Subject: Robots for our reception halls

Hello,

We run visitor services for department stores and museums. We need a wheeled reception robot with a touch-screen face on a moving head, and two arms that wave and point. It greets people, answers questions and leads them across the hall. We expect to take 60 a year.

It works indoors among crowds, on smooth floors and ramps up to 1:12. Visitors stand close in front of it, so it must be able to move off in any direction without turning round first, at 0.6 m/s or more. It should notice people and furniture on every side. With its arms down it must stand within 600 x 600 mm, and it must never be taller than 1.3 m, however the head moves. Two people lift it into a van, so please stay under 30 kg.

Children and wheelchair users must reach the whole screen, so keep it between 0.8 and 1.2 m above the floor at every angle of the head. The head has to stand firm when a finger presses anywhere on the screen with 10 N. The arms carry nothing. Children will step on the base, so allow for a foot of 200 N anywhere on its top.

It must run for 6 hours on a charge and recharge overnight. Staff need one button that stops every movement at once, after which they can push the robot aside by hand. No joint may squeeze a hand with more than 140 N, the limit in ISO/TS 15066. No cables may hang outside.

Our technicians carry ordinary hand tools. They should be able to change the battery, the computer or a worn wheel without opening the upper body.

Kind regards,
Head of Visitor Services

## Design

**1. What the hall asks of the machine**

Three loads set the structure: a 10 N finger at the edge of the screen, a 200 N foot on the base, and the robot's weight on a 1:12 ramp. I take 26 kg for the loads, the upper end of my estimate. Sixty robots a year don't justify injection moulds for large covers, so I use formed sheet, printed nylon, laser-cut plate and machined bar.

**2. Sidestepping: three omni wheels**

Two driven wheels with castors must turn before they can move sideways. Four mecanum wheels needn't, and give a wider stance, but on a rigid base one of them lifts on uneven floor. Three omni wheels always touch, so they need no suspension.

- The 125 mm wheels turn at 110 rpm: π x 0.125 x 110 / 60 = 0.72 m/s in the slowest direction.
- The ramp takes 26 x 9.81 x 0.083 = 21 N. In the worst direction one wheel gives 0.70 of the push: 0.70 x 21 x 0.0625 = 0.9 N m. Accelerating by 1 m/s² as well takes 2.1 N m for a moment. The gearmotors are rated at 2 N m, with a peak of 6.
- The front wheels stand 204 mm from the centre, 110° apart. The rear one stands at 236 mm, in a tail. The tipping lines then pass 117 mm in front of the centre and 101 mm to each side.

Each C45 axle runs in two bearings in an aluminium block, so the gearbox carries torque only. A foot above a wheel brings its load to about 300 N. With the wheel's outer rollers 45 mm outside the outer bearing, the 12 mm axle sees 300 x 45 / 170 = 79 MPa there.

**3. Weight low, frame inside**

A self-supporting body shell would need thick walls and would have to come apart for every repair. I put a frame inside and hang thin covers on it.

- The lower plate is 4.76 mm steel, whose weight belongs down here. Battery and computer hang in wells through it.
- Six pillars carry an aluminium upper plate for boards, motor drivers and scanner.
- Two 20 x 40 mm slotted aluminium profiles rise 510 mm to the shoulder plate.

**4. A deck that takes a foot**

The deck is 3.8 mm ABS. Its rim lies on a rolled aluminium hoop; a frame on six posts waits 1 mm under its inner edge. At an arch in the hoop, 200 N on a 91 mm span and a section 22 mm high gives 4,550 / 153 = 30 MPa, before the effect of the curve. A foot on the rim, at most 87 mm outside a tipping line, gives 17 N m. Even at 23 kg, the robot's weight holds with about 23 N m.

The base shell's outer shoulder lies up to 125 mm outside a tipping line. There 200 N gives 25 N m and can tip a 23 kg robot, so three skids hang under the base's rim, midway between the wheels and 14 mm above the floor. The robot leans 7 to 8° and rests on one of them. With the centre of mass taken as 0.3 m up, the foot is then at most 76 mm outside the line from skid to wheel, which gives 15 N m. The weight holds with 226 N x 143 mm = 32 N m.

The deck lifts up the narrow waist after two screws, so the electronics are reached with the torso in place.

**5. Arms that gesture and give way**

Each arm has shoulder pitch, shoulder roll and elbow. Carrying the arm on the pitch servo's own output would put every tug into the servo. Instead a hub runs in two 20 mm bearings, and an Oldham coupling passes torque alone.

- A raised arm needs about 0.5 N m at the shoulder: 0.22 kg at 60 mm and 0.18 kg at 220 mm. The servos are rated at 2 N m.
- The elbow needs about 0.2 N m and has 0.6.
- Two 3 mm aluminium links form a fork at both ends of the upper arm. If one link takes the servo's whole 6 N m peak, it sees 6,000 / 450 = 13 MPa at its horn screws.
- Current limits must keep the forks below 140 N.

**6. A head that stays up**

The head nods about its middle, so a 10 N finger at the screen's edge acts on only 98 mm: 0.98 N m. The head's own weight adds 0.95 N m, which is too much for a servo held to 1.5 N m. A spring therefore pulls on 30 mm tails behind the axis. With the head level it gives 34 N x 30 mm = 1.0 N m, and over the whole tilt the servo is left with at most about 0.2.

The neck pans 60° each way on two 30 mm bearings. The head tilts 15° down and 30° up.

**7. Power, stopping and seeing**

- The battery holds 25.2 V x 20 Ah = 504 Wh. At 75 W that is 6.7 hours.
- The stop button on the nape, about 1.06 m up, opens a loop that cuts both drive supplies, each by a transistor and a relay. A resistor brakes the wheels for 3 seconds and then lets go. There are no holding brakes yet, so staff can push the robot.
- Eight ultrasonic rangers stand every 45° round the base. A 240° laser scanner looks ahead.

**8. Cables inside every joint**

The loom climbs the spine. Each arm has one servo bus, which enters its hub through a 14 mm window; the 9 x 7 mm plug passes too. Three leads run up the neck tube with slack. Lugs on the couplings stop pan and pitch before a hand can wind the cables up.

**Making**

- *Base shell, skirt, deck, torso halves:* ABS, vacuum formed and routed. The shapes need draft, and ribs and lugs are bonded in afterwards.
- *Arm, neck and head covers, ribs, lugs, skids:* PA12, printed in powder. Clips, bosses and hollow shapes need no tooling.
- *Plates, brackets, links, hoop:* laser-cut sheet, some folded or rolled.
- *Hubs, neck tube, axles, blocks:* turned or milled, with bearing seats bored.
- *Windows and light ring:* laser-cut acrylic, bent hot.
- *Bought:* servos, gearmotors, wheels, bearings, battery, computer, display and sensors.

**Assembly**

1. Bolt three wheel units to the lower plate; fit the wheels from below.
2. Add converter, loudspeakers, battery strap and pillars, then the upper plate with boards and spine.
3. Fit the deck frame, lower the base shell, plug in its leads, and fit the deck.
4. Mount the modules, the shoulder frame and the arms.
5. Close the torso: the back half drops 12 mm and locks both seams.
6. Fit the head, closed on the bench, then its spring and the neck covers.
7. Screw on the skirt, and the three skids under it. Battery and computer go in from below, each on its own hatch.

**Service**

Battery and computer each come out after four hatch screws. A wheel comes out after the skids, the skirt and four bolts.

**Check against the brief**

- *Floor space, 600 x 600 mm:* met, 481 x 521 mm with the arms straight down.
- *Height, 1.3 m:* met, about 1,151 mm with the head fully up.
- *Mass, 30 kg:* met on estimate. The design figure is 23 kg and a sum by assemblies comes nearer 26, which leaves 4 for brakes, friction rings and a larger battery; weigh the first robot with them on.
- *Speed, 0.6 m/s in any direction:* met, 0.7 m/s, where the controller caps it.
- *Ramp 1:12:* met for torque, and for clearance as drawn: the skids are 14 mm up. They need 114 / 12 = 9.5 mm at the foot of a ramp, and about 11 mm where the robot crosses its top edge at an angle. That leaves 3 mm, so both ends of a ramp must be tried.
- *Screen, 0.8 to 1.2 m:* met, about 855 to 1,125 mm over the whole tilt.
- *10 N on the screen:* met for torque, about 1.2 N m against 1.5. The play in the pan coupling lets the screen's side give by about 1 mm.
- *200 N on the base:* tipping met on the deck, whose sag is to be tested. Tipping met on the outer shoulder of the base shell too, where the robot leans on to a skid and stays up: 15 N m against 32. The shell's own strength isn't shown: its six lugs leave the rear 135° unsupported, so more are needed there. The scanner stands 32 mm above the deck and needs a guard that takes a foot.
- *6 hours:* 6.7 calculated from an assumed 75 W, without the wheel brakes. If they add 9 W on average, 504 / 84 = 6.0 leaves nothing for an ageing battery, so it must grow. The draw must be measured with them fitted, to set its size.
- *Overnight charge:* met, 20 Ah / 3 A = 6.7 hours plus the final taper.
- *Stop, then push:* the drives are cut, but it isn't shown that the tilt gears hold the remaining 0.2 N m, or how far the wheels roll on level floor; the resistor must be sized for that. Missed for the wheels on a ramp, where they may roll, and for a raised arm, which loses its power too and sinks until it hangs; how gently it does so is to be tested. Friction rings at its joints must hold it and still let the servos lift it; at roll and elbow the covers must make room for them, as only 0.8 mm is free beside the links.
- *140 N squeeze:* to be tested at each fork. At its 6 N m peak a roll servo would give 6 / 0.029 = 207 N at the fork's root, so its limit must stay below 4 N m.
- *Noticing obstacles all round:* to be tested in a crowd.
- *No cables outside:* met.
- *Greeting, answering, leading:* microphone, loudspeakers, cameras and arms are drawn; the software isn't, and must be tried in a noisy hall.
- *Service without opening the upper body:* met, with 2.5 and 3 mm hex keys, but the robot must be laid down or raised.

**Weak spots**

- A push of 23 to 26 N at the head lifts a wheel. A base this small gives little more. Once the robot leans on a skid, about 32 N at a height of 1 m takes it over, and less if it arrives there with a swing. If a leaning child beats that, the base must grow towards 600 mm.
- After a stop on a ramp, only friction in the gears holds the robot once the 3 seconds are over. It may roll, so staff must hold it there. Each wheel needs a spring-applied brake that closes then, with a release for staff to hold while they push. It must grip the hub from above the wheel's block, as the front motors nearly meet in the middle.
- A foot above a wheel puts up to about 1,080 N on its outer bearing, which is all that such a thin one is rated for at rest, or slightly more. A stronger bearing, with a seat to match, must be drawn before release.
- The couplings add play: about 0.8° either way to pan, and 1° to pitch. For a firm head, the pan disc must fit closer than the 0.2 mm drawn.
- At the lowest nod the chin passes within a few millimetres of the collar, and under 2 mm at full pan. The 1.5 N m limit keeps the force there near 10 N. The torso's shells may come out 3 mm higher, so the collar must be lowered or the nod limited.

**Next**

The model that follows lacks these changes: wheel brakes, friction rings, stronger wheel bearings, a larger battery, more shell lugs at the rear, a scanner guard, a closer pan disc and more room under the chin. Hold back its release until they are drawn and the first robot has passed three trials with them: a foot, a push, and a stop on the ramp with an arm raised. The squeeze at each fork must be measured by then as well.

design.py (build123d, millimetres) builds the pieces and their assembly, and ends with product, the parts list, where each made piece names the folder of its shop programs. Its other words: bodies: what moves as one, the first standing still; joins: how the copies of a body hold; joints: a tree, each at 0 in the pose drawn; rolls: how it runs on the floor; springs: their two ends; cables: drawn only; order: each copy with the way it comes from, and how far; show: about six seconds of the product at work; along: threaded on before the wire is fixed; yearly: how many are made in a year; spec: the ratings, loads, sizes and flows of such a product; drives: what moves each axis; tools: tool points with their payload. Part 1 of 4:

FILE: design.py
"""Wheeled reception robot: three omni wheels, two gesture arms and a touch-screen head on a pan-tilt neck."""

from functools import cache
from math import asin, cos, degrees, hypot, pi, radians, sin, tan

from build123d import *


# ---------------------------------------------------------------- axes and pose
AXIS_Y = 22  # neck and shoulders stand behind the base's centre
SHOULDER_Z, ROLL_X, UPPER_ARM, FOREARM = 738, 212, 120, 218
TILT_Z = 980
WHEEL_D, WHEEL_SPLAY = 125, 35
WHEEL_ANGLES = (90, 180 + WHEEL_SPLAY, 360 - WHEEL_SPLAY)
WHEEL_Z = WHEEL_D / 2
TILT = 20
POSE = {1: (4, 4, 6), -1: (0, 4, 0)}  # left and right arm: pitch forward, roll outward, elbow inward
SIDES = {1: "left", -1: "right"}

# ---------------------------------------------------------------- stock and fits
THIN, MEDIUM, THICK = 1.9, 3.04, 4.76  # aluminium sheet
BEND_R = 2
WALL = 2.5  # printed covers
BOND = 0.15  # glue line
LEAD_IN, EDGE_BREAK = 0.5, 0.3
PITCH = {2.5: 0.45, 3: 0.5, 4: 0.7, 5: 0.8}  # ISO metric coarse
CLEAR = {2.5: 2.9, 3: 3.4, 4: 4.5, 5: 5.5, 6: 6.6}
PILOT = 2.3  # for 2.9 tapping screws

# ---------------------------------------------------------------- base
# rows: height, radius, how far the tail stands out
BASE_ROWS = [(38, 240, 40), (185, 237, 40), (203, 236.5, 37), (222, 236, 22), (231, 233, 12), (237, 226, 6), (246, 210, 1), (254, 193, 0), (258, 182, 0)]
TAIL_ANGLES = (6, 40)  # full and faded, from the rear
BASE_WALL, BASE_FOOT_Z, BASE_MOUTH_R = 3.2, 51, 193
SKIRT_WALL, SKIRT_MOUTH_R, SKIRT_SCREW_R = 2.8, 172, 205
WINDOW_Z, WINDOW_H, WINDOW_ANGLE, WINDOW_R = 122, 36, 39, 238.2
RANGER_Z, TAIL_RANGER_Z, RANGER_PITCH, RANGER_HOLE, RANGER_PILOT, RANGER_RECESS = 211, 180, 26, 16.5, 4, 1.5
RANGER_ANGLES = range(0, 360, 45)
DENT_Z, DENT_H, DENT_ANGLES, DENT_SPAN, DENT_DEPTH = 172, 20, (223, 317), 3, 1.2
PORT_R, PORT_Y, PORT_D, PORT_Z = 204, 7, 4, 249
PANEL_Z, PANEL_W, PANEL_H, PANEL_Y = 138, 96, 36, 262
PANEL_X, GUIDE, GUIDE_Y, GUIDE_Z, GUARD_Z = {"switch": -26, "reset": 2, "charge": 26}, (72, 14), 231, 157, 128
SLOT_CUTTER_R = 16
LUG_ANGLES, LUG_SCREW_R, LUG_W, LUG_FOOT = (22.5, 157.5, 202.5, 247.5, 292.5, 337.5), 179, 24, 5
RING_R, RING_T, RING_Z, RING_H, RING_GAP = 192.7, 4, 240, 14, 0.5
DECK_R, DECK_FLAT_R, DECK_RIM_Z, DECK_Z, DECK_WALL = 188.3, 142, 254, 262, 3.8
DECK_POST_D, DECK_POSTS, DECK_COUNTERSINK, DECK_GAP = 10, [(54, -125), (-54, -125)], 9, 1.5  # the gap runs round the torso's foot
# what carries the deck
HOOP_R, HOOP_TOP, HOOP_ARCH, HOOP_NOTCH = 188, 251, (28, 26), (7.6, 5.3)  # arch and notch: degrees and height
FRAME_TOP, FRAME_BAND, FRAME_R = DECK_Z - DECK_WALL - 1, (-32, 13.5), 158  # its edges, from the torso's foot
FRAME_POSTS = [(side * x, y) for side in SIDES for x, y in ((18, -62), (116, 10), (86, 110))]
LED_T, RING_LAMP_H, RING_LAMP_GAP = 2, 8, 0.5
SCANNER_Y, SCANNER_Z, SCANNER_WELL, SCANNER_WELL_BOW, SCANNER_HOLES = -128, 224, 58, 5, 40
ACRYLIC = 3

# chassis
BLOCK_X, BLOCK_L, BLOCK_W, BLOCK_H = (162, 130, 130), 40, 54, 50  # each gearbox's face from the centre, and the block
BLOCK_HOLES = [(x, y) for x in (7, 23) for y in (-20.5, 20.5)]
LOWER_TOP = WHEEL_Z - BLOCK_H / 2
LOWER_Z, LOWER_R = LOWER_TOP - THICK, 215
UPPER_TOP, UPPER_R = 203, 196
UPPER_Z = UPPER_TOP - THICK
SKIRT_Z = LOWER_Z - SKIRT_WALL
SKIRT_ROWS = [(SKIRT_Z, 222, 40), (31.5, 229, 40), (35, 235, 40), (42, 239, 40), (50, 240.5, 40), (60, 241.5, 40)]
SKIRT_ANGLES = [90 + side * a for a in (24, 98, 166) for side in (-1, 1)]
SKID_ANGLES = [27.5, 152.5, 270]  # midway between the wheels; their screws hold the skirt too
SKID_D, SKID_H, SKID_EDGE, SKID_SEAT, SKID_HEAD_D = 30, 16, 5, 4, 9  # 14 mm above the floor; a 1:12 ramp takes up to 11
PILLAR_R, PILLAR_D, PILLAR_ANGLES = 160, 16, [90 + side * a for a in (18, 102, 138) for side in (-1, 1)]
WHEEL_FACE, WHEEL_W, WHEEL_BORE, WHEEL_PCD = 55, 38, 22, 47  # its inner face, from the gearbox's face
WHEEL_POCKET, WHEEL_WELL = (46, 132), (-12, 95, 116, 14)  # in the lower plate: start and width; in the skirt: start, end, width and corner
MOTOR_D, MOTOR_PILOT, MOTOR_PCD, MOTOR_SHAFT, MOTOR_SCREW_SEAT = 42, 25, 35, 8, 29
AXLE_SOCKET, AXLE_SEAT, AXLE_END, AXLE_SET_X = (3, 18), 19, 53.5, 9  # along the axle, from the gearbox's face
AXLE_D, SOCKET_D, SOCKET_DEPTH = 11.98, 18, 12  # 12 g6, in the hub's 12 H7
KEY_W, KEY_L, KEY_X, KEY_FLOOR, KEYWAY_TOP = 3, 10, 8.5, 2.2, 5.4  # DIN 6885 A 3 x 3 x 10, as 42 mm planetary gearboxes have on their 8 mm shaft; floor and top from the axis
HUB_KEY_W, HUB_KEY_X, HUB_KEY_FLOOR, HUB_KEYWAY_TOP = 4, 47.5, 3.5, 7.8  # DIN 6885 A 4 x 4 x 10
WHEEL_FLANGE, WHEEL_PILOT_L, WHEEL_HUB_FLOOR, WHEEL_HUB_RECESS, WHEEL_WASHER = (56, 6), 3, 54, 17, (5.3, 15, 2)
BEARING_FLOAT, BEARING_SPACER = 0.2, (12.2, 15)  # the spacer is so much longer than the block asks; its bore and outside
BATTERY, BATTERY_Y, BATTERY_PAD, BATTERY_HOLES = (150, 90, 135), -130, 2, (116, 60)
STRAP_W, STRAP_FOOT, STRAP_HOLES = 40, 97, [(x, y) for x in (-90, 90) for y in (-11, 11)]
TRAY_WALL_L, TRAY_WALL_H, HATCH_W, HATCH_HOLES = 140, 28, 60, [(x, y) for x in (-90, 90) for y in (-23, 23)]
BATTERY_WELL = (152, 100)
SCANNER_FOOT, SCANNER_SEAT, SCANNER_SCREW = 52, 32, 45
PC, PC_ANGLE, PC_R, PC_HOLES = (111, 115, 36), 30, 118, (75, 75)  # VESA 75; along the radius and across it
PC_PLAY, PC_PLUG_ROOM, PC_TRAY, PC_TRAY_Y, PC_TRAY_HOLES = 2, (9, 72, 22), (126, 166), 11, (80, 154)  # room: its middle, width, depth
AIR_SLOT, AIR_SLOT_PITCH, AIR_SLOTS = (96, 4), 7, 9
CONVERTER_R, SPEAKER_R, SPEAKER_PITCH, SOUND_HOLE_D, UNIT_ANGLE = 76, 134, 56, 9, 150
CONVERTER_HOLES, SPEAKER_HOLES, DRIVER_HOLES = (44, 62), (42, 42), (0, 62)
DRIVER, DRIVER_FOOT, DRIVER_R, DRIVER_ANGLES = (32, 54, 16), (70, 2), 165, (39, 174, 6)  # between the deck's frame and hoop, where a hand reaches them
POWER_BOARD, CONTROL_BOARD, BOARD_MARGIN, BOARD_T, BOARD_LIFT = (120, 104), (112, 84), 4, 1.6, 12
POWER_BOARD_AT, CONTROL_BOARD_AT = (-88, -56), (84, -44)
POWER_SOCKETS = {
    **{"battery": (50, 0), "switch": (30, 41), "computer": (43, 39), "charge": (42, -42), "servos": (-7, -29)},
    **{"wheel 1": (2, 37), "wheel 2": (-12, 37), "wheel 3": (16, 37)},
    **{"amplifier": (-30, 40), "hub": (-42, 40), "stop": (-50, -12), "reset": (-50, -23), "logic": (-26, -43)},
}
FUSE_X, FUSE_ROWS, FUSE_WINDOW = 32, {"switched": 29, "wheels": 13, "servos": -13, "charge": -29}, (41, 44, 76)  # under the board; window: its middle, width, depth
CONTROL_SOCKETS = {"encoder 1": (-20, 33), "encoder 2": (-36, 33), "encoder 3": (-4, 33), "belly": (12, 33), "window": (26, 33), "ring": (40, 33), "USB": (-42, 8), "logic": (-42, -20), "wheel 1": (-2, -32), "wheel 2": (-17, -32), "wheel 3": (13, -32), "rangers": (34, -32)}
LOOM_HOLES = [(0, 62, 70, 70), (-72, 12, 70, 20), (72, 12, 70, 20)]  # x, y, width, depth
LEAD_CLIPS = {"switch": (-22, 170, 0), "reset": (0, 170, 0), "charge": (22, 170, 0), "window": (106, -138, 37)}  # x, y, turn

# flanged ball bearings: bore, outside, width, flange, its thickness
WHEEL_BEARING, SHOULDER_BEARING, NECK_BEARING = (12, 21, 5, 23, 1.1), (20, 32, 7, 35, 1.5), (30, 42, 7, 45, 1.5)
WHEEL_SEAT = WHEEL_BEARING[1] + 0.02  # H7, for retaining compound
SHOULDER_SEAT, NECK_SEAT = (bearing[1] - 0.02 for bearing in (SHOULDER_BEARING, NECK_BEARING))  # N7

# ---------------------------------------------------------------- torso
# rows: height, half width, front, back, widest line, fullness in front and behind
TORSO_ROWS = [
    (250, 130, -79, 179, AXIS_Y, 1.85, 2.3),
    (300, 111, -55, 157, AXIS_Y, 1.9, 2.35),
    (360, 99, -34, 139, AXIS_Y, 1.9, 2.4),
    (420, 96, -28, 130, AXIS_Y, 1.95, 2.4),
    (500, 102, -44, 124, AXIS_Y, 2.05, 2.35),
    (580, 119, -69, 122, AXIS_Y, 2.2, 2.3),
    (645, 139, -85, 123, AXIS_Y, 2.3, 2.3),
    (695, 154, -90, 123, AXIS_Y, 2.3, 2.3),
    (738, 163, -84, 119, AXIS_Y, 2.3, 2.3),
    (780, 152, -66, 106, AXIS_Y, 2.25, 2.25),
    (806, 120, -47, 90, AXIS_Y, 2.15, 2.15),
    (823, 74, -29, 73, AXIS_Y, 2.05, 2.05),
    (833, 45, -22, 66, AXIS_Y, 2, 2),
    (846, 37, -15, 59, AXIS_Y, 2, 2),
]
TORSO_WALL, TORSO_FOOT_Z, COLLAR_Z, SEAM_X, SEAM_GAP = 3.1, DECK_Z + 0.5, 834, 153, 0.2
RECESS_X, RECESS_R, RECESS_Z, RECESS_CHIN = 78, 43, 685, 632
BAR_Y, BAR_L, BAR_R, BAR_BACK, BAR_FACE = -66, 178, 18, 14, 15
DEPTH_CAMERA, CAMERA_SCREW_X = (174, 24, 24), 60
BELLY_Z, BELLY_W = (398, 550), 16
# frame
POST_X, POST_Y, POST, POST_CORES = 55, 62, (20, 40), (-10, 10)
PLATE_TOP = SHOULDER_Z - 20
PLATE_Z = PLATE_TOP - THICK
FOOT_PEGS, PEG_D, PEG_L, PEG_PLAY = {-1: [(-70, -32), (70, -32)], 1: [(-60, 134), (60, 134)]}, 10, 12, 1.5  # front and back half; each drops by its pegs' length
FOOT_BAND, FOOT_SHELF = 24, 5
RIB_Z, RIB_H, RIB_T, RIB_LAP = {-1: 360, 1: 440}, 20, 3, 12
LOCK_RIB_H, LOCKS = 16, {"chest": (590, 106), "shoulder": (780, 111)}  # height, and distance of the pegs from the middle
LOCK_Y, LOCK_W, LOCK_T, LOCK_GAP, LOCK_PEG_D, LOCK_PEG_L, PEG_POINT = AXIS_Y - 8, 18, 4, 3, 6, 13, 2  # gap: between the shelves; point: how much a peg's radius tapers
LOCK_EYE, LOCK_PLAY = (12, 8), 0.2  # only the eye's flank toward the seam holds; the shells may be 3 wider or narrower, higher or lower
NOTCH_D, NOTCH_BITE, NOTCH_L = 6.35, 1.3, 6  # routed in the inside of the seams, for the ribs' keys
DIMPLE_D, DIMPLE_DEPTH, DIMPLES = 4, 1.4, {"foot": (277, 2), "collar": (818, 1)}  # drilled in the inside, for the pips of foot brackets and collar lugs: height, and points of the section from its middle
LAP_LEAD, RIB_LAND, LUG_SLOT = 2, 1.5, 3  # land: the height of a rib's top edge, where the wall leans in
TIE_Z, TIE_LOW_Z, TIE_EYE, TIE_RISE = 690, 400, 8, 7
MODULE_PLATE, MODULE_PLATE_Z, MODULE_PLATE_SCREWS = (130, 160), 550, (110, 90)
# height, size, distance of the screws, and the plate's face: 1 the front, -1 the back
MODULES = {"Servo hub": (614, (66, 22, 16), 56, 1), "Lamp coupler": (580, (30, 16, 12), 20, 1), "USB hub": (536, (76, 44, 22), 64, 1), "Amplifier": (490, (66, 22, 16), 56, -1)}
SHOULDER_BLOCK_X, SHOULDER_BLOCK, SHOULDER_BLOCK_HOLES = 118, (28, 56, 42), [(x, y) for x in (7, 21) for y in (-22, 22)]
NECK_BLOCK_Z, NECK_BLOCK, NECK_BOLTS, NECK_LUG_HOLES = 779, (72, 24), (56, 56), (26, 56)
NECK_BLOCK_TOP = NECK_BLOCK_Z + NECK_BLOCK[1]
LUG_EAR = 5

# ---------------------------------------------------------------- servos and their shafts
# case: nose and tail from the axis, width, thickness
BIG_SERVO, SMALL_SERVO = (13, 48, 40, 41), (11, 40, 35.6, 35.5)
HORN_D, HORN_PCD, HORN_FACE, HORN_T = 28, 22, 23.5, 4  # eight M2.5 on a circle of 22
IDLER_BOSS_D = 16  # carries the idler, and holds the second bus socket
BIG_FACE_HOLES = [(x, y) for x in (-30, -43) for y in (-15, 15)]
SMALL_FACE_HOLES = [(-17, y) for y in (-13, 13)]
SIDE_HOLES = [(x, z) for x in (-8, -22) for z in (-11, 11)]
END_HOLES = [(y, z) for y in (-14, 14) for z in (-11, 11)]
PITCH_SERVO_X = 55
PAN_SERVO_Z = PLATE_Z - BIG_SERVO[3] / 2
COUPLING_D, COUPLING_T, COUPLING_RIM, COUPLING_SEAT, COUPLING_PILOT = 32, 6, 2, 3, HORN_D + 0.05
DISC_D, DISC_T, DISC_SLOT, DISC_PLAY = 30, 11, (7, 4.3), 0.2  # Oldham disc, with crossed slots
DOG_W, DOG_H = DISC_SLOT[0] - 0.2, 4  # any dog goes into any disc, and slides there
STOP_LUG_R, STOP_LUG_W = 24, 10
PITCH_RANGE, ROLL_RANGE, ELBOW_RANGE, PAN, PAN_OVERRUN = (-40, 205), (0, 92), (-20, 90), 60, 4
HUB_FLANGE_D, HUB_FLANGE_T, HUB_BORE, HUB_PILOT = 60, 5, 14.5, (18, 2)
ROLL_PLATE_HOLES = (50, 14)  # beside the roll servo, where a driver reaches them from outside
TUBE_BORE, TUBE_WINDOW, TUBE_WINDOWS_Z, TUBE_FLANGE_D, TUBE_TOP_Z, TUBE_HOLES, TUBE_FLAT = 22, 16, (754, 846), 48, 918, (35, 22), 18
CLIPS = {20: (19, 1.2, 25), 30: (28.6, 1.5, 36)}  # DIN 471: groove, thickness, outside

# ---------------------------------------------------------------- arms
CAP_R, CAP_H, CAP_TOP_R, CAP_EDGE = 43, 22, 30, 7
TONGUE_R, TONGUE_W, TONGUE_WALL, TONGUE_EDGE = 23, 45.4, 2, 2.5
ARM_W, ARM_DEPTH, ARM_BOW, ARM_EDGE, NOTCH = 48, 92, 4.5, 10, 29
ARM_SCREWS, ARM_SCREW_SEAT = (35, 85), 43.5
LINK_W, BUSH_D = 32, 14  # a bus lead passes with its plug on
# rows: length from the elbow, half depth, outer and inner face, widest line, fullness
FOREARM_ROWS = [(27, 39, -21.5, 21.5, 0, 4.5, 4.5), (32, 43.5, -22.5, 22.5, 0, 4.5, 4.5), (44, 45, -23, 23, 0, 4.5, 4.5), (100, 43, -21, 18, -1, 4.5, 4.5), (160, 40, -16, 16, 1, 4, 4), (186, 37, -12, 15, 2, 4, 4), (203, 28, -10, 15, 2, 3.5, 3.5), (214, 15, -7, 13, 2, 3, 3), (FOREARM, 4, -2, 7, 2, 2.5, 2.5)]
FOREARM_SPLIT, HAND, HAND_DOME_R, HAND_DOME_TOP, PALM_DISH_R, PALM_DISH_DEPTH = -2, 180, 32, 24, 90, 1.3

# ---------------------------------------------------------------- neck and head
NECK_ROWS = [
    (COLLAR_Z + 1, 43, -21, 65, AXIS_Y, 2, 2),
    (862, 37, -15, 58, AXIS_Y, 2.2, 2.2),
    (900, 34, -13, 57, AXIS_Y, 2.5, 2.5),
    (920, 34, -13, 59, AXIS_Y, 2.6, 2.6),
    (938, 37.5, -16, 64, 24, 3, 3),
    (980, 38, -2, 78, 36, 3.3, 3.3),
    (1018, 33, 31, 87, 57, 3.4, 3.4),
    (1046, 27, 47, 91, 69, 3.4, 3.4),
    (1050, 24, 51, 88, 70, 3.4, 3.4),
]
NECK_TOP, STOP_Y, NECK_SCREW = NECK_ROWS[-1][0], 69, (73, 1005)
STOP_SEAT_D, STOP_SEAT_T = 26, 5
NECK_COVER_Z, NECK_COVER_Y, NECK_CLIP_Z, NECK_CLIP_H = 928, (-12, 4), {1: 890, -1: 900}, 8
TILT_RANGE = (-15, 30)
BARREL_R, BARREL_W, BARREL_CAP_D, BARREL_GAP, STALK_Z = 38, 74, 72, 1.2, (-25, 30)
CRADLE_LIP, CRADLE_FALL = 25, [(-22, -47), (-45, -56)]  # the neck follows the barrel so many degrees forward, and then falls away from the head
# openings in the barrel: width, and degrees behind its lowest line
BARREL_SLOT, BARREL_SLIT = (26, 14, 97), (4, -37, 52)
BRACKET_BASE, BRACKET_W, BRACKET_NECK = 13, 36, (24, 14, 22)  # neck: its width, and the heights between which the leg narrows
# the sockets of the head's two leads, on the front of the neck tube: place across, and size
NECK_SOCKETS, NECK_SOCKET_Y, NECK_SOCKET_Z, HOLDER_SCREW_Z = {"USB socket": (7, (12, 7, 22)), "Bus socket": (-7, (12, 7, 22))}, -24.5, 866, 861
HEAD_W, HEAD_H, HEAD_BOW, HEAD_CORNER = 198, 262, 4, 30
FACE_Y, HEAD_SEAM_Y, HEAD_RIM_Y = -120, -100, -86  # from the tilt axis
HEAD_HUMP, HEAD_HUMP_AT, HEAD_HUMP_LEAN = (BARREL_W + 8, 70), (-53, 7.5), 7  # the flat from which the stalk runs to the barrel
# the blend from the rim into the back: depth, inset, share of the wall that lies along y
HEAD_RIM_ROWS = [(HEAD_SEAM_Y, 0, 0), (HEAD_RIM_Y - 7, 0, 0.1), (HEAD_RIM_Y - 4.5, 0.6, 0.3), (HEAD_RIM_Y - 2.2, 2, 0.55), (HEAD_RIM_Y - 0.4, 4.2, 0.8), (HEAD_RIM_Y + 1, 7, 1)]
SCREEN, DISPLAY, BEZEL_T, DISPLAY_PAD = (146, 195), (165, 210, 6), 4, 1.4
CARRIER_Y = FACE_Y + BEZEL_T + DISPLAY[2] + DISPLAY_PAD
CARRIER_HOLES, HEAD_SCREWS = (178, 110), [(x, z) for x in (-88.5, 88.5) for z in (-88, 0, 88)]
EYE_Z, EYES, EYE_BOARD_Y, EYE_SCREWS = 113, ((0, 9), (16, 7)), -108, (-14, 30)
HEAD_ARM_FOOT, HEAD_ARM_H, HEAD_ARM_HOLES = 22, 64, [(36, z) for z in (-22, 22)]
HEAD_ARM_W, HEAD_ARM_TAPER, HEAD_ARM_EYE = 42, (14, 40), HORN_D + 2
DISPLAY_BOARD_Z, DISPLAY_BOARD_HOLES = 56, (72, 26)
# the spring that carries the head's weight
CRANK_R, CRANK_W, SPRING_BAR_D, SPRING_NECK = 30, 8, 6, (4, 2)
ANCHOR_Y, ANCHOR_Z, ANCHOR_NECK_D = 24, 856, 3
SPRING_WIRE, SPRING_D, SPRING_COILS, SPRING_FREE = 1.2, 9, 64, 82  # free: 78 of coils, and a part of each loop

UP, DOWN, FRONT, BACK = (0, 0, 1), (0, 0, -1), (0, -1, 0), (0, 1, 0)
BOTTOM = (Align.CENTER, Align.CENTER, Align.MIN)
TOP = (Align.CENTER, Align.CENTER, Align.MAX)


# ================================================================ sculpted skins
def even(rows, count):
    """Rows at even steps, on curves that pass through the given ones and never overshoot them."""
    steps = [hypot(b[0] - a[0], max(abs(v - u) for u, v in zip(a[1:4], b[1:4]))) for a, b in zip(rows, rows[1:])]
    rates = [[(v - u) / h for u, v in zip(a, b)] for a, b, h in zip(rows, rows[1:], steps)]
    slopes = [rates[0], *([2 * p * q / (p + q) if p * q > 0 else 0 for p, q in zip(a, b)] for a, b in zip(rates, rates[1:])), rates[-1]]
    out = []
    for i in range(count):
        s, k = i * sum(steps) / (count - 1), 0
        while k < len(steps) - 1 and s > steps[k]:
            s, k = s - steps[k], k + 1
        t, h = s / steps[k], steps[k]
        out.append([(1 + 2 * t) * (1 - t) ** 2 * a + t * (1 - t) ** 2 * h * p + t * t * (3 - 2 * t) * b + t * t * (t - 1) * h * q for a, b, p, q in zip(rows[k], rows[k + 1], slopes[k], slopes[k + 1])])
    return out


def oval(z, half, front, back, mid, full_front, full_back, count=32):
    """Points round a level section; a fullness of 2 is an ellipse, 5 nearly a rectangle."""
    points = []
    for k in range(count):
        c, s = cos(2 * pi * (k + 0.5) / count), sin(2 * pi * (k + 0.5) / count)
        full, depth = (full_back, back - mid) if s > 0 else (full_front, mid - front)
        r = (abs(c) ** full + abs(s) ** full) ** (-1 / full)
        points.append(Vector(half * r * c, mid + depth * r * s, z))
    return points


def tail_share(angle):
    """How much of the tail the base has at that angle: 1 at the rear, 0 on its round part."""
    t = min(max((TAIL_ANGLES[1] - abs(angle - 90)) / (TAIL_ANGLES[1] - TAIL_ANGLES[0]), 0), 1)
    return t * t * (3 - 2 * t)


def drum(z, radius, tail):
    """Points round a level section of the base."""
    return [Vector(radius + tail * tail_share(a % 360), 0, z).rotate(Axis.Z, a) for a in range(12, 372, 6)]


def rings(section, rows, wall, count):
    """The sections of a skin, each point moved inward by wall along the skin's normal."""
    grid, out = [section(*row) for row in even(rows, count)], []
    for i, ring in enumerate(grid):
        below, above = grid[max(i - 1, 0)], grid[min(i + 1, count - 1)]
        points = [p - (ring[(k + 1) % len(ring)] - ring[k - 1]).cross(above[k] - below[k]).normalized() * wall for k, p in enumerate(ring)]
        level = sum(p.Z for p in points) / len(points)
        out.append([Vector(p.X, p.Y, level) for p in points] if i in (0, count - 1) else points)
    return out


def skin(section, rows, wall=0.0, count=24):
    return Solid.make_loft([Wire([Edge.make_spline(ring, periodic=True, parameters=list(range(len(ring) + 1)))]) for ring in rings(section, rows, wall, count)])


@cache
def torso_skin(wall=0.0):
    return skin(oval, TORSO_ROWS, wall, 40)


@cache
def base_skin(wall=0.0):
    return skin(drum, BASE_ROWS, wall, 36)


@cache
def skirt_skin(wall=0.0):
    return skin(drum, SKIRT_ROWS, wall, 10)


def row_at(rows, z):
    fine = even(rows, 400)
    a, b = next((a, b) for a, b in zip(fine, fine[1:]) if a[0] <= z <= b[0])
    return [u + (v - u) * (z - a[0]) / (b[0] - a[0]) for u, v in zip(a, b)]


def base_radius(angle, z):
    _, radius, tail = row_at(BASE_ROWS, z)
    return radius + tail * tail_share(angle)


# ================================================================ common features
def grid(pitch, x=0, y=0):
    return sorted({(x + i * pitch[0] / 2, y + j * pitch[1] / 2) for i in (-1, 1) for j in (-1, 1)})


def polar(radius, angles):
    return [(radius * cos(radians(a)), radius * sin(radians(a))) for a in angles]


def bolt_circle(diameter, count=4, first=45):
    return polar(diameter / 2, [first + k * 360 / count for k in range(count)])


def facing(point, way, x_dir=None):
    """A place at point whose z axis looks along way."""
    return Plane(origin=point, z_dir=way, x_dir=x_dir).location


def on(place, points):
    return [place * Pos(*point) for point in points]


def bore(places, diameter, depth):
    """Flat-bottomed holes, down from each place."""
    with Locations(*places):
        Cylinder(diameter / 2, depth, align=TOP, mode=Mode.SUBTRACT)


def tapped(places, size, depth):
    """Blind threads, with the tap drill three pitches deeper."""
    bore(places, size, depth)
    bore(places, size - PITCH[size], depth + 3 * PITCH[size])


def boss(places, diameter, height):
    with Locations(*places):
        Cylinder(diameter / 2, height, align=BOTTOM)


def slab(x, y, z, mode=Mode.ADD):
    """A box between three pairs of coordinates."""
    with Locations((min(x), min(y), min(z))):
        Box(abs(x[1] - x[0]), abs(y[1] - y[0]), abs(z[1] - z[0]), align=Align.MIN, mode=mode)


def turned(profile, breaks=()):
    """Revolves (radius, height) corners about Z; the corners numbered in breaks get a lead-in."""
    with BuildSketch(Plane.XZ) as section:
        Polygon(*profile, align=None)
        if breaks:
            chamfer([v for v in section.vertices() if any(hypot(v.X - profile[k][0], v.Y - profile[k][1]) < 1e-6 for k in breaks)], LEAD_IN)
    revolve(section.sketch, Axis.Z)


def folded(path, width):
    """A strip of thin sheet, bent along a path of (x, z) corners in the middle of its thickness."""
    with BuildSketch(Plane.XZ) as section:
        with BuildLine():
            FilletPolyline(*path, radius=BEND_R + THIN / 2)
        trace(line_width=THIN)
    extrude(section.sketch, width / 2, both=True)


def curved_slot(radius, thickness, half_angle, width):
    """A strip with round ends, rolled about Z; its middle lies on +X, its outer face at radius."""
    with BuildPart() as strip:
        with BuildSketch(Plane.XZ.rotated((0, 0, -half_angle))):
            with Locations((radius - thickness / 2, 0)):
                Rectangle(thickness + 8, width)
        revolve(axis=Axis.Z, revolution_arc=2 * half_angle)
        boss([Rot(0, 0, side * half_angle) * facing((radius - thickness - 4, 0, 0), (1, 0, 0)) for side in (-1, 1)], width, thickness + 8)
        Cylinder(radius, 2 * width, rotation=(0, 0, 180), mode=Mode.INTERSECT)
        Cylinder(radius - thickness, 2 * width, rotation=(0, 0, 180), mode=Mode.SUBTRACT)
    return strip.part


# ================================================================ chassis
WHEEL_UNITS = [Rot(0, 0, angle) * Pos(x, 0) for angle, x in zip(WHEEL_ANGLES, BLOCK_X)]  # under each gearbox's face; x points outward
BLOCK_SCREWS = [p for at in WHEEL_UNITS for p in on(at, BLOCK_HOLES)]
CONVERTER = Rot(0, 0, UNIT_ANGLE) * Pos(CONVERTER_R, 0)
SPEAKERS = [Rot(0, 0, UNIT_ANGLE) * Pos(SPEAKER_R, -side * SPEAKER_PITCH / 2) for side in SIDES]
LOWER_UNIT_SCREWS = on(CONVERTER, grid(CONVERTER_HOLES)) + [p for at in SPEAKERS for p in on(at, grid(SPEAKER_HOLES))]
PC_AT = Rot(0, 0, PC_ANGLE) * Pos(PC_R, 0)
PC_TRAY_SCREWS = grid(PC_TRAY_HOLES, 0, PC_TRAY_Y)
DRIVERS = [Rot(0, 0, angle) * Pos(DRIVER_R, 0) for angle in DRIVER_ANGLES]
DRIVER_SCREWS = [p for at in DRIVERS for p in on(at, grid(DRIVER_HOLES))]
POST_SCREWS = [(side * POST_X, POST_Y + core) for side in SIDES for core in POST_CORES]
SCANNER_FEET = grid((28, 2 * SCANNER_SCREW), 0, SCANNER_Y)
STANDOFF_D = 4.2


def board_holes(size, x=0, y=0):
    return grid([side - 2 * BOARD_MARGIN for side in size], x, y)


BOARD_SCREWS = board_holes(POWER_BOARD, *POWER_BOARD_AT) + board_holes(CONTROL_BOARD, *CONTROL_BOARD_AT)


def holes(points, diameter):
    with Locations(*points):
        Circle(diameter / 2, mode=Mode.SUBTRACT)


def make_lower_plate():
    """Steel, which keeps the centre of mass low. A wheel whose screws are out drops through its pocket."""
    with BuildPart() as plate:
        with BuildSketch():
            Circle(LOWER_R)
            with Locations(*[at * Pos(WHEEL_POCKET[0], 0) for at in WHEEL_UNITS]):
                RectangleRounded(2 * WHEEL_W, WHEEL_POCKET[1], 6, align=(Align.MIN, Align.CENTER), mode=Mode.SUBTRACT)
            holes(BLOCK_SCREWS + polar(PILLAR_R, PILLAR_ANGLES), CLEAR[5])
            holes(LOWER_UNIT_SCREWS, CLEAR[4])
            holes(polar(SKIRT_SCREW_R, SKIRT_ANGLES + SKID_ANGLES) + [(x, BATTERY_Y + y) for x, y in STRAP_HOLES + HATCH_HOLES] + on(PC_AT, PC_TRAY_SCREWS), 4)
            with Locations((0, BATTERY_Y)):  # battery and computer come out downward, each on its tray
                RectangleRounded(*BATTERY_WELL, 3, mode=Mode.SUBTRACT)
            with Locations(PC_AT):
                RectangleRounded(PC[0] + 2 * PC_PLAY, PC[1] + 2 * PC_PLAY, 4, mode=Mode.SUBTRACT)
            with Locations(PC_AT * Pos(PC_PLUG_ROOM[0], PC[1] / 2 + PC_PLAY)):
                RectangleRounded(PC_PLUG_ROOM[1], 2 * PC_PLUG_ROOM[2], 4, mode=Mode.SUBTRACT)
            holes([p for at in SPEAKERS for p in on(at, [(0, 0), *bolt_circle(28, 6)])], SOUND_HOLE_D)  # sound and air
        extrude(amount=THICK)
    return plate.part


def make_upper_plate():
    with BuildPart() as plate:
        with BuildSketch():
            Circle(UPPER_R)
            for x, y, width, depth in LOOM_HOLES:
                with Locations((x, y)):
                    RectangleRounded(width, depth, 9, mode=Mode.SUBTRACT)
            with Locations(Pos(*POWER_BOARD_AT) * Pos(FUSE_WINDOW[0], 0)):  # a hand reaches fuses and battery plug through the battery's well
                RectangleRounded(*FUSE_WINDOW[1:], 5, mode=Mode.SUBTRACT)
            holes(POST_SCREWS + polar(PILLAR_R, PILLAR_ANGLES), CLEAR[5])
            holes(DECK_POSTS + FRAME_POSTS, CLEAR[4])
            holes(DRIVER_SCREWS, 3)
            holes(BOARD_SCREWS, STANDOFF_D)
            holes(polar(LUG_SCREW_R, LUG_ANGLES) + SCANNER_FEET, 4)
        extrude(amount=THICK)
    return plate.part


def post(diameter, length, thread):
    with BuildPart() as rod:
        turned([(0, 0), (diameter / 2, 0), (diameter / 2, length), (0, length)], (1, 2))
        tapped([Pos(0, 0, length), Rot(180, 0, 0)], thread, 2.5 * thread)
    return rod.part


def make_pillar():
    return post(PILLAR_D, UPPER_Z - LOWER_TOP, 5)


def make_deck_post():
    return post(DECK_POST_D, DECK_Z - DECK_WALL - UPPER_TOP, 4)


FRAME_Z = FRAME_TOP - THICK


def make_frame_post():
    return post(DECK_POST_D, FRAME_Z - UPPER_TOP, 4)


def block_outline(width, low, high, corner):
    with BuildSketch() as outline:
        with Locations((0, (low + high) / 2)):
            RectangleRounded(width, high - low, corner)
    return outline.sketch


def seat(diameter, low, high):
    """A bearing seat through a block, with a lead-in at each end."""
    r = diameter / 2
    with BuildSketch(Plane.XZ) as section:
        Polygon((0, low), (r + 0.3, low), (r, low + 0.3), (r, high - 0.3), (r + 0.3, high), (0, high), align=None)
    revolve(section.sketch, Axis.Z, mode=Mode.SUBTRACT)


WHEEL_BLOCK_TAPS = [facing((y, -BLOCK_H / 2, x), (0, -1, 0)) for x, y in BLOCK_HOLES]
WHEEL_SEAT_Z, PILOT_SEAT, MOTOR_HEAD_D, WHEEL_BLOCK_THREAD = AXLE_SEAT + WHEEL_BEARING[4], MOTOR_PILOT + 0.05, 8, 9
KEY_WAY, KEY_WAY_D = facing((0, BLOCK_H / 2, AXLE_SET_X), BACK), 7  # reaches the set screw
AXLE_SET_HOLE, AXLE_COLLAR_D, AXLE_THREAD = facing((0, SOCKET_D / 2, AXLE_SET_X), BACK), 14.8, 12
KEYWAY_END, RELIEF_D, CHIP_ROOM = AXLE_SOCKET[0] + SOCKET_DEPTH, 3.4, 2
RELIEF_HOLE = facing((0, SOCKET_D / 2, KEYWAY_END), BACK)  # the keyway's chips break off here
WHEEL_HUB_START = BLOCK_L + WHEEL_BEARING[4] + BEARING_FLOAT  # on the outer bearing's inner ring
JOURNAL_END, HUB_KEY_AT = WHEEL_HUB_START - 0.5, facing((0, HUB_KEY_FLOOR, HUB_KEY_X), BACK, UP)
BEARING_SPACER_L = round(WHEEL_HUB_START - AXLE_SEAT - 2 * WHEEL_BEARING[2], 1)


def make_wheel_block():
    with BuildPart() as block:
        extrude(block_outline(BLOCK_W, -BLOCK_H / 2, BLOCK_H / 2, 3), BLOCK_L)
        bore([Rot(180, 0, 0)], PILOT_SEAT, WHEEL_SEAT_Z)  # the gearbox's pilot
        seat(WHEEL_SEAT, WHEEL_SEAT_Z, BLOCK_L)
        bore(on(Pos(0, 0, BLOCK_L), bolt_circle(MOTOR_PCD)), CLEAR[4], BLOCK_L)
        bore(on(Pos(0, 0, BLOCK_L), bolt_circle(MOTOR_PCD)), MOTOR_HEAD_D, BLOCK_L - MOTOR_SCREW_SEAT)
        bore([KEY_WAY], KEY_WAY_D, BLOCK_H / 2)
        tapped(WHEEL_BLOCK_TAPS, 5, WHEEL_BLOCK_THREAD)
    return block.part


def make_axle():
    (start, step), journal = AXLE_SOCKET, WHEEL_BEARING[0] / 2
    with BuildPart() as axle:
        turned([(0, start), (SOCKET_D / 2, start), (SOCKET_D / 2, step), (AXLE_COLLAR_D / 2, step), (AXLE_COLLAR_D / 2, AXLE_SEAT), (journal, AXLE_SEAT), (journal, JOURNAL_END), (AXLE_D / 2, JOURNAL_END), (AXLE_D / 2, AXLE_END), (0, AXLE_END)], (1, 2, 8))
        bore([Pos(0, 0, start) * Rot(180, 0, 0)], MOTOR_SHAFT, SOCKET_DEPTH)  # 8 H7
        bore([Pos(0, 0, start) * Rot(180, 0, 0)], MOTOR_SHAFT - 0.2, SOCKET_DEPTH + CHIP_ROOM)
        slab((-KEY_W / 2, KEY_W / 2), (0, KEYWAY_TOP), (start, KEYWAY_END), Mode.SUBTRACT)
        bore([RELIEF_HOLE], RELIEF_D, SOCKET_D / 2)
        bore([AXLE_SET_HOLE], 4, SOCKET_D / 2)  # the set screw bears on the key
        tapped([Pos(0, 0, AXLE_END)], 5, AXLE_THREAD)
        with BuildSketch(HUB_KEY_AT):
            SlotOverall(KEY_L, HUB_KEY_W)
        extrude(amount=HUB_KEY_W, mode=Mode.SUBTRACT)
    return axle.part


def make_bearing_spacer():
    """The wheel screw clamps hub, inner rings and this spacer against the axle's collar; no ball carries its pull."""
    return make_sleeve(*BEARING_SPACER, 0, BEARING_SPACER_L)


WHEEL_HUB_END, WHEEL_HUB_BACK = WHEEL_FACE + WHEEL_PILOT_L, WHEEL_FACE - WHEEL_FLANGE[1]
WHEEL_HUB_NECK, WHEEL_PILOT_D = WHEEL_HUB_START + 1.5, WHEEL_BORE - 0.1
WHEEL_BOLTS = bolt_circle(WHEEL_PCD)


def make_wheel_hub():
    """Keyed to the axle. The wheel is bolted to its flange, and is free of its short pilot after 3 mm."""
    nose, body, flange = AXLE_COLLAR_D / 2, WHEEL_PILOT_D / 2, WHEEL_FLANGE[0] / 2
    with BuildPart() as hub:
        turned([(0, WHEEL_HUB_START), (nose, WHEEL_HUB_START), (nose, WHEEL_HUB_NECK), (body, WHEEL_HUB_NECK), (body, WHEEL_HUB_BACK), (flange, WHEEL_HUB_BACK), (flange, WHEEL_FACE), (body, WHEEL_FACE), (body, WHEEL_HUB_END), (0, WHEEL_HUB_END)], (5, 6, 8))
        seat(WHEEL_BEARING[0], WHEEL_HUB_START, WHEEL_HUB_END)  # 12 H7
        bore([Pos(0, 0, WHEEL_HUB_END)], WHEEL_HUB_RECESS, WHEEL_HUB_END - WHEEL_HUB_FLOOR)
        slab((-HUB_KEY_W / 2, HUB_KEY_W / 2), (0, HUB_KEYWAY_TOP), (WHEEL_HUB_START, WHEEL_HUB_FLOOR), Mode.SUBTRACT)
        bore(on(Pos(0, 0, WHEEL_FACE), WHEEL_BOLTS), 4, WHEEL_FLANGE[1])
    return hub.part


TRAY_PATH = [(side * (BATTERY[1] / 2 + BEND_R + THIN / 2), z) for side, z in ((-1, TRAY_WALL_H), (-1, THIN / 2), (1, THIN / 2), (1, TRAY_WALL_H))]
STRAP_TOP = LOWER_Z + BATTERY[2] + BATTERY_PAD + THIN / 2 - LOWER_TOP


def hat(foot, half, top):
    return [(-foot, THIN / 2), (-half, THIN / 2), (-half, top), (half, top), (half, THIN / 2), (foot, THIN / 2)]


STRAP_PATH = hat(STRAP_FOOT, BATTERY[0] / 2 + 0.5 + THIN / 2, STRAP_TOP)
SCANNER_PATH = hat(SCANNER_FOOT, SCANNER_SEAT, SCANNER_Z - UPPER_TOP - THIN / 2)


def make_battery_tray():
    """A hatch under the lower plate; the battery is screwed to it by the inserts in its case, and is pressed up into the strap."""
    with BuildPart() as tray:
        folded(TRAY_PATH, TRAY_WALL_L)
        with BuildSketch():
            RectangleRounded(HATCH_W, 2 * STRAP_FOOT, 4)
            holes([(y, x) for x, y in HATCH_HOLES], CLEAR[4])
        extrude(amount=THIN)
        bore([Pos(y, x, THIN) for x, y in grid(BATTERY_HOLES)], CLEAR[4], THIN)
    return tray.part


def make_computer_tray():
    """A hatch under the lower plate. The computer's fan draws room air through its slots; the warm air leaves round the wheels."""
    with BuildPart() as tray:
        with BuildSketch():
            with Locations((0, PC_TRAY_Y)):
                RectangleRounded(*PC_TRAY, 8)
            holes(PC_TRAY_SCREWS, CLEAR[4])
            holes(grid(PC_HOLES), CLEAR[4])  # VESA 75
            with GridLocations(0, AIR_SLOT_PITCH, 1, AIR_SLOTS):
                SlotOverall(*AIR_SLOT, mode=Mode.SUBTRACT)
        extrude(amount=THIN)
    return tray.part


def make_battery_strap():
    with BuildPart() as strap:
        folded(STRAP_PATH, STRAP_W)
        bore(on(Pos(0, 0, THIN), STRAP_HOLES), CLEAR[4], THIN)
    return strap.part


def pad(width, length, thickness):
    with BuildPart() as foam:
        with BuildSketch():
            RectangleRounded(width, length, 4)
        extrude(amount=thickness)
    return foam.part


def make_battery_pad():
    return pad(BATTERY[0] - 10, STRAP_W, 3)


def make_scanner_bracket():
    with BuildPart() as bracket:
        folded(SCANNER_PATH, 50)
        bore(on(Pos(0, 0, THIN), grid((2 * SCANNER_SCREW, 28))), CLEAR[4], THIN)
        bore(on(Pos(0, 0, SCANNER_Z - UPPER_TOP), grid((SCANNER_HOLES, SCANNER_HOLES))), CLEAR[3], THIN)
    return bracket.part


def bare_board(size):
    with BuildPart() as board:
        with BuildSketch():
            RectangleRounded(*size, 2)
            holes(board_holes(size), 3.2)
        extrude(amount=BOARD_T)
    return board.part


def make_power_board():
    return bare_board(POWER_BOARD)


def make_control_board():
    return bare_board(CONTROL_BOARD)


# ================================================================ base covers
def wall_place(angle, z):
    """On the base's outer wall: z points outward, x runs level."""
    return Rot(0, 0, angle) * facing((base_radius(angle, z), 0, z), (1, 0, 0), (0, 1, 0))


RANGER_SPOTS = [(a, TAIL_RANGER_Z if a == 90 else RANGER_Z) for a in RANGER_ANGLES]
RANGERS = [wall_place(*spot) for spot in RANGER_SPOTS]
RANGER_HOLES = [(-RANGER_PITCH / 2, RANGER_HOLE), (RANGER_PITCH / 2, RANGER_HOLE), (0, RANGER_PILOT)]
WINDOW_ENDS = [wall_place(270 + side * WINDOW_ANGLE, WINDOW_Z) for side in (-1, 1)]
PANEL_ENDS = [wall_place(90, PANEL_Z) * Pos(side * (PANEL_W - PANEL_H) / 2, 0, -3) for side in (-1, 1)]
PORTS = [facing((side * PORT_R, y, PORT_Z), (side * 0.45, 0, 1)) for side in SIDES for y in (-PORT_Y, PORT_Y)]
# shallow hollows in the wall: angle, height, depth, width, half of the angle that they span
HOLLOWS = [(a, DENT_Z, DENT_DEPTH, DENT_H, DENT_SPAN) for a in DENT_ANGLES] + [(a, z, RANGER_RECESS, RANGER_HOLE - 0.5, 1.5) for a, z in RANGER_SPOTS]


def hollow_radius(angle, z, depth):
    """Of the arc about the base's axis from which a hollow is swept."""
    return base_radius(angle, z) - depth + SLOT_CUTTER_R


def make_base_shell():
    with BuildPart() as shell:
        add(base_skin())
        add(base_skin(BASE_WALL), mode=Mode.SUBTRACT)
        slab((-300, 300), (-300, 300), (0, BASE_FOOT_Z), Mode.SUBTRACT)
        bore([Pos(0, 0, 300)], 2 * BASE_MOUTH_R, 100)
        with BuildSketch(Plane.XZ.rotated((0, 0, 270 - WINDOW_ANGLE))):
            with Locations((WINDOW_R, WINDOW_Z)):
                Rectangle(20, WINDOW_H)
        revolve(axis=Axis.Z, revolution_arc=2 * WINDOW_ANGLE, mode=Mode.SUBTRACT)
        bore([p * Pos(0, 0, 5) for p in WINDOW_ENDS], WINDOW_H, 15)
        with BuildSketch(wall_place(90, PANEL_Z)):
            SlotOverall(PANEL_W, PANEL_H)
        extrude(amount=20, both=True, mode=Mode.SUBTRACT)
        for angle, z, depth, width, span in HOLLOWS:
            with BuildSketch(Pos(0, 0, z - width / 2) * Rot(0, 0, angle - span)):
                SlotArc(Edge.make_circle(hollow_radius(angle, z, depth), start_angle=0, end_angle=2 * span), 2 * SLOT_CUTTER_R)
            extrude(amount=width, mode=Mode.SUBTRACT)
        for x, diameter in RANGER_HOLES:
            bore([p * Pos(x, 0, 5) for p in RANGERS], diameter, 15)
        bore([p * Pos(0, 0, 5) for p in PORTS], PORT_D, 12)
    return shell.part


def skirt_mouth():
    with BuildSketch() as mouth:
        Circle(SKIRT_MOUTH_R)
        start, end, width, corner = WHEEL_WELL
        with Locations(*[at * Pos((start + end) / 2, 0) for at in WHEEL_UNITS]):
            RectangleRounded(end - start, width, corner)
        with Locations((0, BATTERY_Y)):
            RectangleRounded(2 * STRAP_FOOT + 6, BATTERY[1] + 14, 8)
        with Locations(PC_AT * Pos(0, PC_TRAY_Y)):
            RectangleRounded(PC_TRAY[0] + 4, PC_TRAY[1] + 4, 10)
    return mouth.sketch


def make_skirt():
    with BuildPart() as skirt:
        add(skirt_skin())
        add(skirt_skin(SKIRT_WALL), mode=Mode.SUBTRACT)
        slab((-300, 300), (-300, 300), (BASE_FOOT_Z - 1, 100), Mode.SUBTRACT)
        extrude(skirt_mouth(), 60, mode=Mode.SUBTRACT)
        bore(on(Pos(0, 0, LOWER_TOP), polar(SKIRT_SCREW_R, SKIRT_ANGLES + SKID_ANGLES)), CLEAR[4], 10)
    return skirt.part


def make_skid():
    """Catches the robot when a foot on the shell's shoulder, or a push, tips it; its screw's head lies deep inside."""
    r = SKID_D / 2
    with BuildPart() as skid:
        turned([(0, 0), (r, 0), (r, SKID_H - SKID_EDGE), (r - SKID_EDGE, SKID_H), (0, SKID_H)])
        bore([Pos(0, 0, SKID_H)], SKID_HEAD_D, SKID_H - SKID_SEAT)
        bore([Pos(0, 0, SKID_SEAT)], CLEAR[4], SKID_SEAT)
    return skid.part


RING_LAMP_Z = RING_Z - RING_LAMP_GAP - RING_LAMP_H


def make_shell_lug():
    """Bonded under the shell's top; it stands on the upper plate and holds the deck's hoop and the light ring"""
    foot, face, ledge = UPPER_TOP + LUG_FOOT, HOOP_R + BOND, HOOP_R + LED_T + 0.6
    with BuildPart() as lug:
        with BuildSketch(Plane.XZ):
            Polygon((LUG_SCREW_R - 8, UPPER_TOP), (UPPER_R, UPPER_TOP), (222, 229), (222, 255), (RING_R + 2, 255), (RING_R + 2, RING_Z), (LUG_SCREW_R - 8, RING_Z), align=None)
        extrude(amount=LUG_W / 2, both=True)
        bore([Pos(0, 0, RING_Z) * Rot(0, 0, 180)], 2 * face, RING_Z - foot)
        bore([Pos(0, 0, RING_Z) * Rot(0, 0, 180)], 2 * ledge, RING_Z - RING_LAMP_Z + 1)  # the ring's lamp passes
        add(Rot(0, 0, 90) * base_skin(BASE_WALL + BOND), mode=Mode.INTERSECT)
        bore([Pos(LUG_SCREW_R, 0, foot)], CLEAR[4], LUG_FOOT)
    return lug.part


HOOP_H, HOOP_SEAM = HOOP_TOP - UPPER_TOP, LUG_ANGLES[0]
HOOP_CUTS = [(angle, *HOOP_ARCH) for angle in RANGER_ANGLES] + [(angle, *HOOP_NOTCH) for angle in LUG_ANGLES]  # middle, degrees, height


def make_deck_hoop():
    """Stands on the upper plate and carries the deck's rim all round; the shell's leads pass under its arches"""
    with BuildPart() as hoop:
        turned([(HOOP_R - THIN, 0), (HOOP_R, 0), (HOOP_R, HOOP_H), (HOOP_R - THIN, HOOP_H)])
        for middle, span, height in HOOP_CUTS:
            with BuildSketch(Plane.XZ.rotated((0, 0, middle - span / 2))), Locations((HOOP_R, 0)):
                Rectangle(4 * THIN, 2 * height)
            revolve(axis=Axis.Z, revolution_arc=span, mode=Mode.SUBTRACT)
        with Locations(Rot(0, 0, HOOP_SEAM) * Pos(HOOP_R, 0)):  # its ends meet on a lug
            Box(4 * THIN, RING_GAP, HOOP_H, align=BOTTOM, mode=Mode.SUBTRACT)
    return hoop.part

def make_base_window():
    return curved_slot(WINDOW_R, ACRYLIC, WINDOW_ANGLE, WINDOW_H - 2 * BOND)


def make_light_ring():
    """A light guide of clear acrylic: the lamp shines up into its lower edge, and the light leaves by the upper one."""
    with BuildPart() as ring:
        turned([(RING_R - RING_T, 0), (RING_R, 0), (RING_R, RING_H), (RING_R - RING_T, RING_H)])
        slab((-RING_GAP / 2, RING_GAP / 2), (0, 300), (0, RING_H), Mode.SUBTRACT)  # its ends meet at the rear
    return ring.part


SWITCH_AT, RESET_AT, JACK_AT = (facing((x, PANEL_Y, PANEL_Z), BACK, (1, 0, 0)) for x in PANEL_X.values())


def make_rear_panel():
    with BuildPart() as panel:
        with BuildSketch(facing((0, PANEL_Y - 2, PANEL_Z), (0, 1, 0), (1, 0, 0))):
            SlotOverall(PANEL_W + 14, PANEL_H + 14)
        extrude(amount=25)
        add(base_skin(BASE_WALL + BOND), mode=Mode.INTERSECT)
        with BuildSketch(facing((0, PANEL_Y, PANEL_Z), (0, 1, 0), (1, 0, 0))):
            SlotOverall(PANEL_W, PANEL_H)
        extrude(amount=25, mode=Mode.SUBTRACT)
        with Locations(SWITCH_AT):
            Box(19.4, 13.1, 10, mode=Mode.SUBTRACT)  # for a 19 x 13 rocker switch
        bore([RESET_AT], 7.3, 5)
        bore([JACK_AT], 8.3, 5)
        slab((-GUIDE[0] / 2 - 4, GUIDE[0] / 2 + 4), (GUIDE_Y - GUIDE[1] / 2 - 4, PANEL_Y - 1), (GUIDE_Z, GUIDE_Z + 3))  # a guide and a guard keep the leads off the rear wheel
        slab((-GUIDE[0] / 2 - 4, GUIDE[0] / 2 + 4), (GUIDE_Y - GUIDE[1] / 2 - 4, PANEL_Y - 1), (GUARD_Z, GUARD_Z + 2))
        with BuildSketch(Plane.XY.offset(GUIDE_Z)), Locations((0, GUIDE_Y)):
            RectangleRounded(*GUIDE, 4)
        extrude(amount=3, mode=Mode.SUBTRACT)
    return panel.part


def deck_dome(wall, past=0):
    """The deck's top, or what lies wall below it; past carries the rim on, downward."""
    run, drop = DECK_R - DECK_FLAT_R, DECK_Z - DECK_RIM_Z
    radius = (run**2 + drop**2) / (2 * drop)
    turn = degrees(asin((run + past + 2) / radius))
    with BuildPart() as dome:
        with BuildSketch(Plane.XZ):
            with BuildLine():
                crown = CenterArc((DECK_FLAT_R, DECK_Z - radius), radius - wall, 90, -turn)
                Polyline(crown @ 1, ((crown @ 1).X + 2, DECK_RIM_Z - 20), (0, DECK_RIM_Z - 20), (0, DECK_Z - wall), crown @ 0)
            make_face()
        revolve(axis=Axis.Z)
    return dome.part


def foot_outline(grow):
    """The torso's foot, in arcs, made larger all round."""
    z, half, front, back, *shape = row_at(TORSO_ROWS, TORSO_FOOT_Z)
    points = [(p.X, p.Y) for p in oval(z, half + grow, front - grow, back + grow, *shape, 30)]
    with BuildSketch() as outline:
        with BuildLine():
            for k in range(0, len(points), 2):
                ThreePointArc(points[k - 2], points[k - 1], points[k])
        make_face()
    return outline.sketch


def deck_openings():
    half = SCANNER_WELL / 2
    front, back = SCANNER_Y - half, SCANNER_Y + half
    with BuildSketch() as openings:
        with BuildLine():
            Polyline((-half, front), (-half, back), (half, back), (half, front))
            ThreePointArc((half, front), (0, front - SCANNER_WELL_BOW), (-half, front))
        make_face()
        fillet(openings.vertices(), 4)
        add(foot_outline(DECK_GAP))
    return openings.sketch


def make_deck():
    """With its two screws out, it lifts up the torso's waist and lays open drivers, boards and the shell's screws."""
    with BuildPart() as deck:
        add(deck_dome(0))
        add(deck_dome(DECK_WALL, 4), mode=Mode.SUBTRACT)
        with Locations((0, 0, HOOP_TOP)):  # the rim has a flat seat
            Cylinder(DECK_R, 20, align=BOTTOM, mode=Mode.INTERSECT)
        extrude(deck_openings(), 300, mode=Mode.SUBTRACT)
        with Locations(*on(Pos(0, 0, DECK_Z), DECK_POSTS)):
            CounterSinkHole(CLEAR[4] / 2, DECK_COUNTERSINK / 2, 5, 90)
    return deck.part


def make_deck_frame():
    """Takes the deck's inner edge under a foot or a bag, and the torso's pegs: for each half a hole and a slot"""
    with BuildPart() as frame:
        with BuildSketch():
            add(foot_outline(FRAME_BAND[1]))
            Circle(FRAME_R, mode=Mode.INTERSECT)
            add(foot_outline(FRAME_BAND[0]), mode=Mode.SUBTRACT)
            holes(FRAME_POSTS, CLEAR[4])
            holes([left for _, left in FOOT_PEGS.values()], PEG_D + PEG_PLAY)
            with Locations(*[right for right, _ in FOOT_PEGS.values()]):
                SlotCenterToCenter(PEG_PLAY + 1, PEG_D + PEG_PLAY, mode=Mode.SUBTRACT)
        extrude(amount=THICK)
    return frame.part


# ================================================================ spine and shoulder frame
def post_section():
    """20 x 40 T-slot profile, slot 6, with cores for M5."""
    slot = [(-3.1, 11), (-3.1, 8.2), (-5.5, 8.2), (-5.5, 6.6), (-2.9, 4), (2.9, 4), (5.5, 6.6), (5.5, 8.2), (3.1, 8.2), (3.1, 11)]
    with BuildSketch() as section:
        RectangleRounded(*POST, 1)
        with Locations(*[Pos(0, core) * Rot(0, 0, a) for core in POST_CORES for a in (90, 270, 0 if core > 0 else 180)]):
            Polygon(*slot, align=None, mode=Mode.SUBTRACT)
        Polygon((8, -2.2), (8, 2.2), (6.8, 2.2), (3, 6), (-3, 6), (-6.8, 2.2), (-8, 2.2), (-8, -2.2), (-6.8, -2.2), (-3, -6), (3, -6), (6.8, -2.2), align=None, mode=Mode.SUBTRACT)
        holes([(0, core) for core in POST_CORES], 5 - PITCH[5])
    return section.sketch


POST_L, POST_THREAD = PLATE_Z - UPPER_TOP, 15
POST_TAPS = [facing((0, core, z), (0, 0, way)) for core in POST_CORES for z, way in ((0, -1), (POST_L, 1))]


def make_spine_post():
    with BuildPart() as spine:
        extrude(post_section(), POST_L)
        bore(POST_TAPS, 5, POST_THREAD)
    return spine.part


PITCH_SERVO_SCREWS = [(side * (PITCH_SERVO_X + z), AXIS_Y + x) for side in SIDES for x, z in SIDE_HOLES]
PAN_SERVO_SCREWS = [(y, AXIS_Y - x) for x, y in BIG_FACE_HOLES]
SHOULDER_BLOCK_SCREWS = [(side * (SHOULDER_BLOCK_X + x), AXIS_Y + y) for side in SIDES for x, y in SHOULDER_BLOCK_HOLES]


def pan_opening():
    """Room for the neck's coupling; its lug meets the ends of the wider part, just past the range."""
    end = PAN + PAN_OVERRUN
    with BuildSketch() as opening:
        Polygon((0, 0), *polar(2 * STOP_LUG_R, (90 - end, 90, 90 + end)), align=None)
        for side in SIDES:
            Rectangle(STOP_LUG_W, 2 * STOP_LUG_R, rotation=side * end, align=(Align.CENTER, Align.MIN))
        Circle(STOP_LUG_R + 1, mode=Mode.INTERSECT)
        Circle(COUPLING_D / 2 + 2)
    return opening.sketch


def make_shoulder_plate():
    tip, rear = SHOULDER_BLOCK_X + SHOULDER_BLOCK[0] - 1, POST_Y + POST[1] / 2
    with BuildPart() as plate:
        with BuildSketch() as outline:
            half = [(85, AXIS_Y - 48), (tip, AXIS_Y - 28), (tip, AXIS_Y + 28), (70, rear)]
            Polygon(*half, *[(-x, y) for x, y in reversed(half)], align=None)
            fillet(outline.vertices(), 4)
            with Locations((0, AXIS_Y)):
                add(pan_opening(), mode=Mode.SUBTRACT)
            holes(POST_SCREWS, CLEAR[5])
            holes(SHOULDER_BLOCK_SCREWS, CLEAR[4])
            holes(PITCH_SERVO_SCREWS + PAN_SERVO_SCREWS, CLEAR[3])
            holes(grid(NECK_BOLTS, 0, AXIS_Y), 4)
        extrude(amount=THICK)
    return plate.part


def module_holes(name):
    return grid((MODULES[name][2], 0))
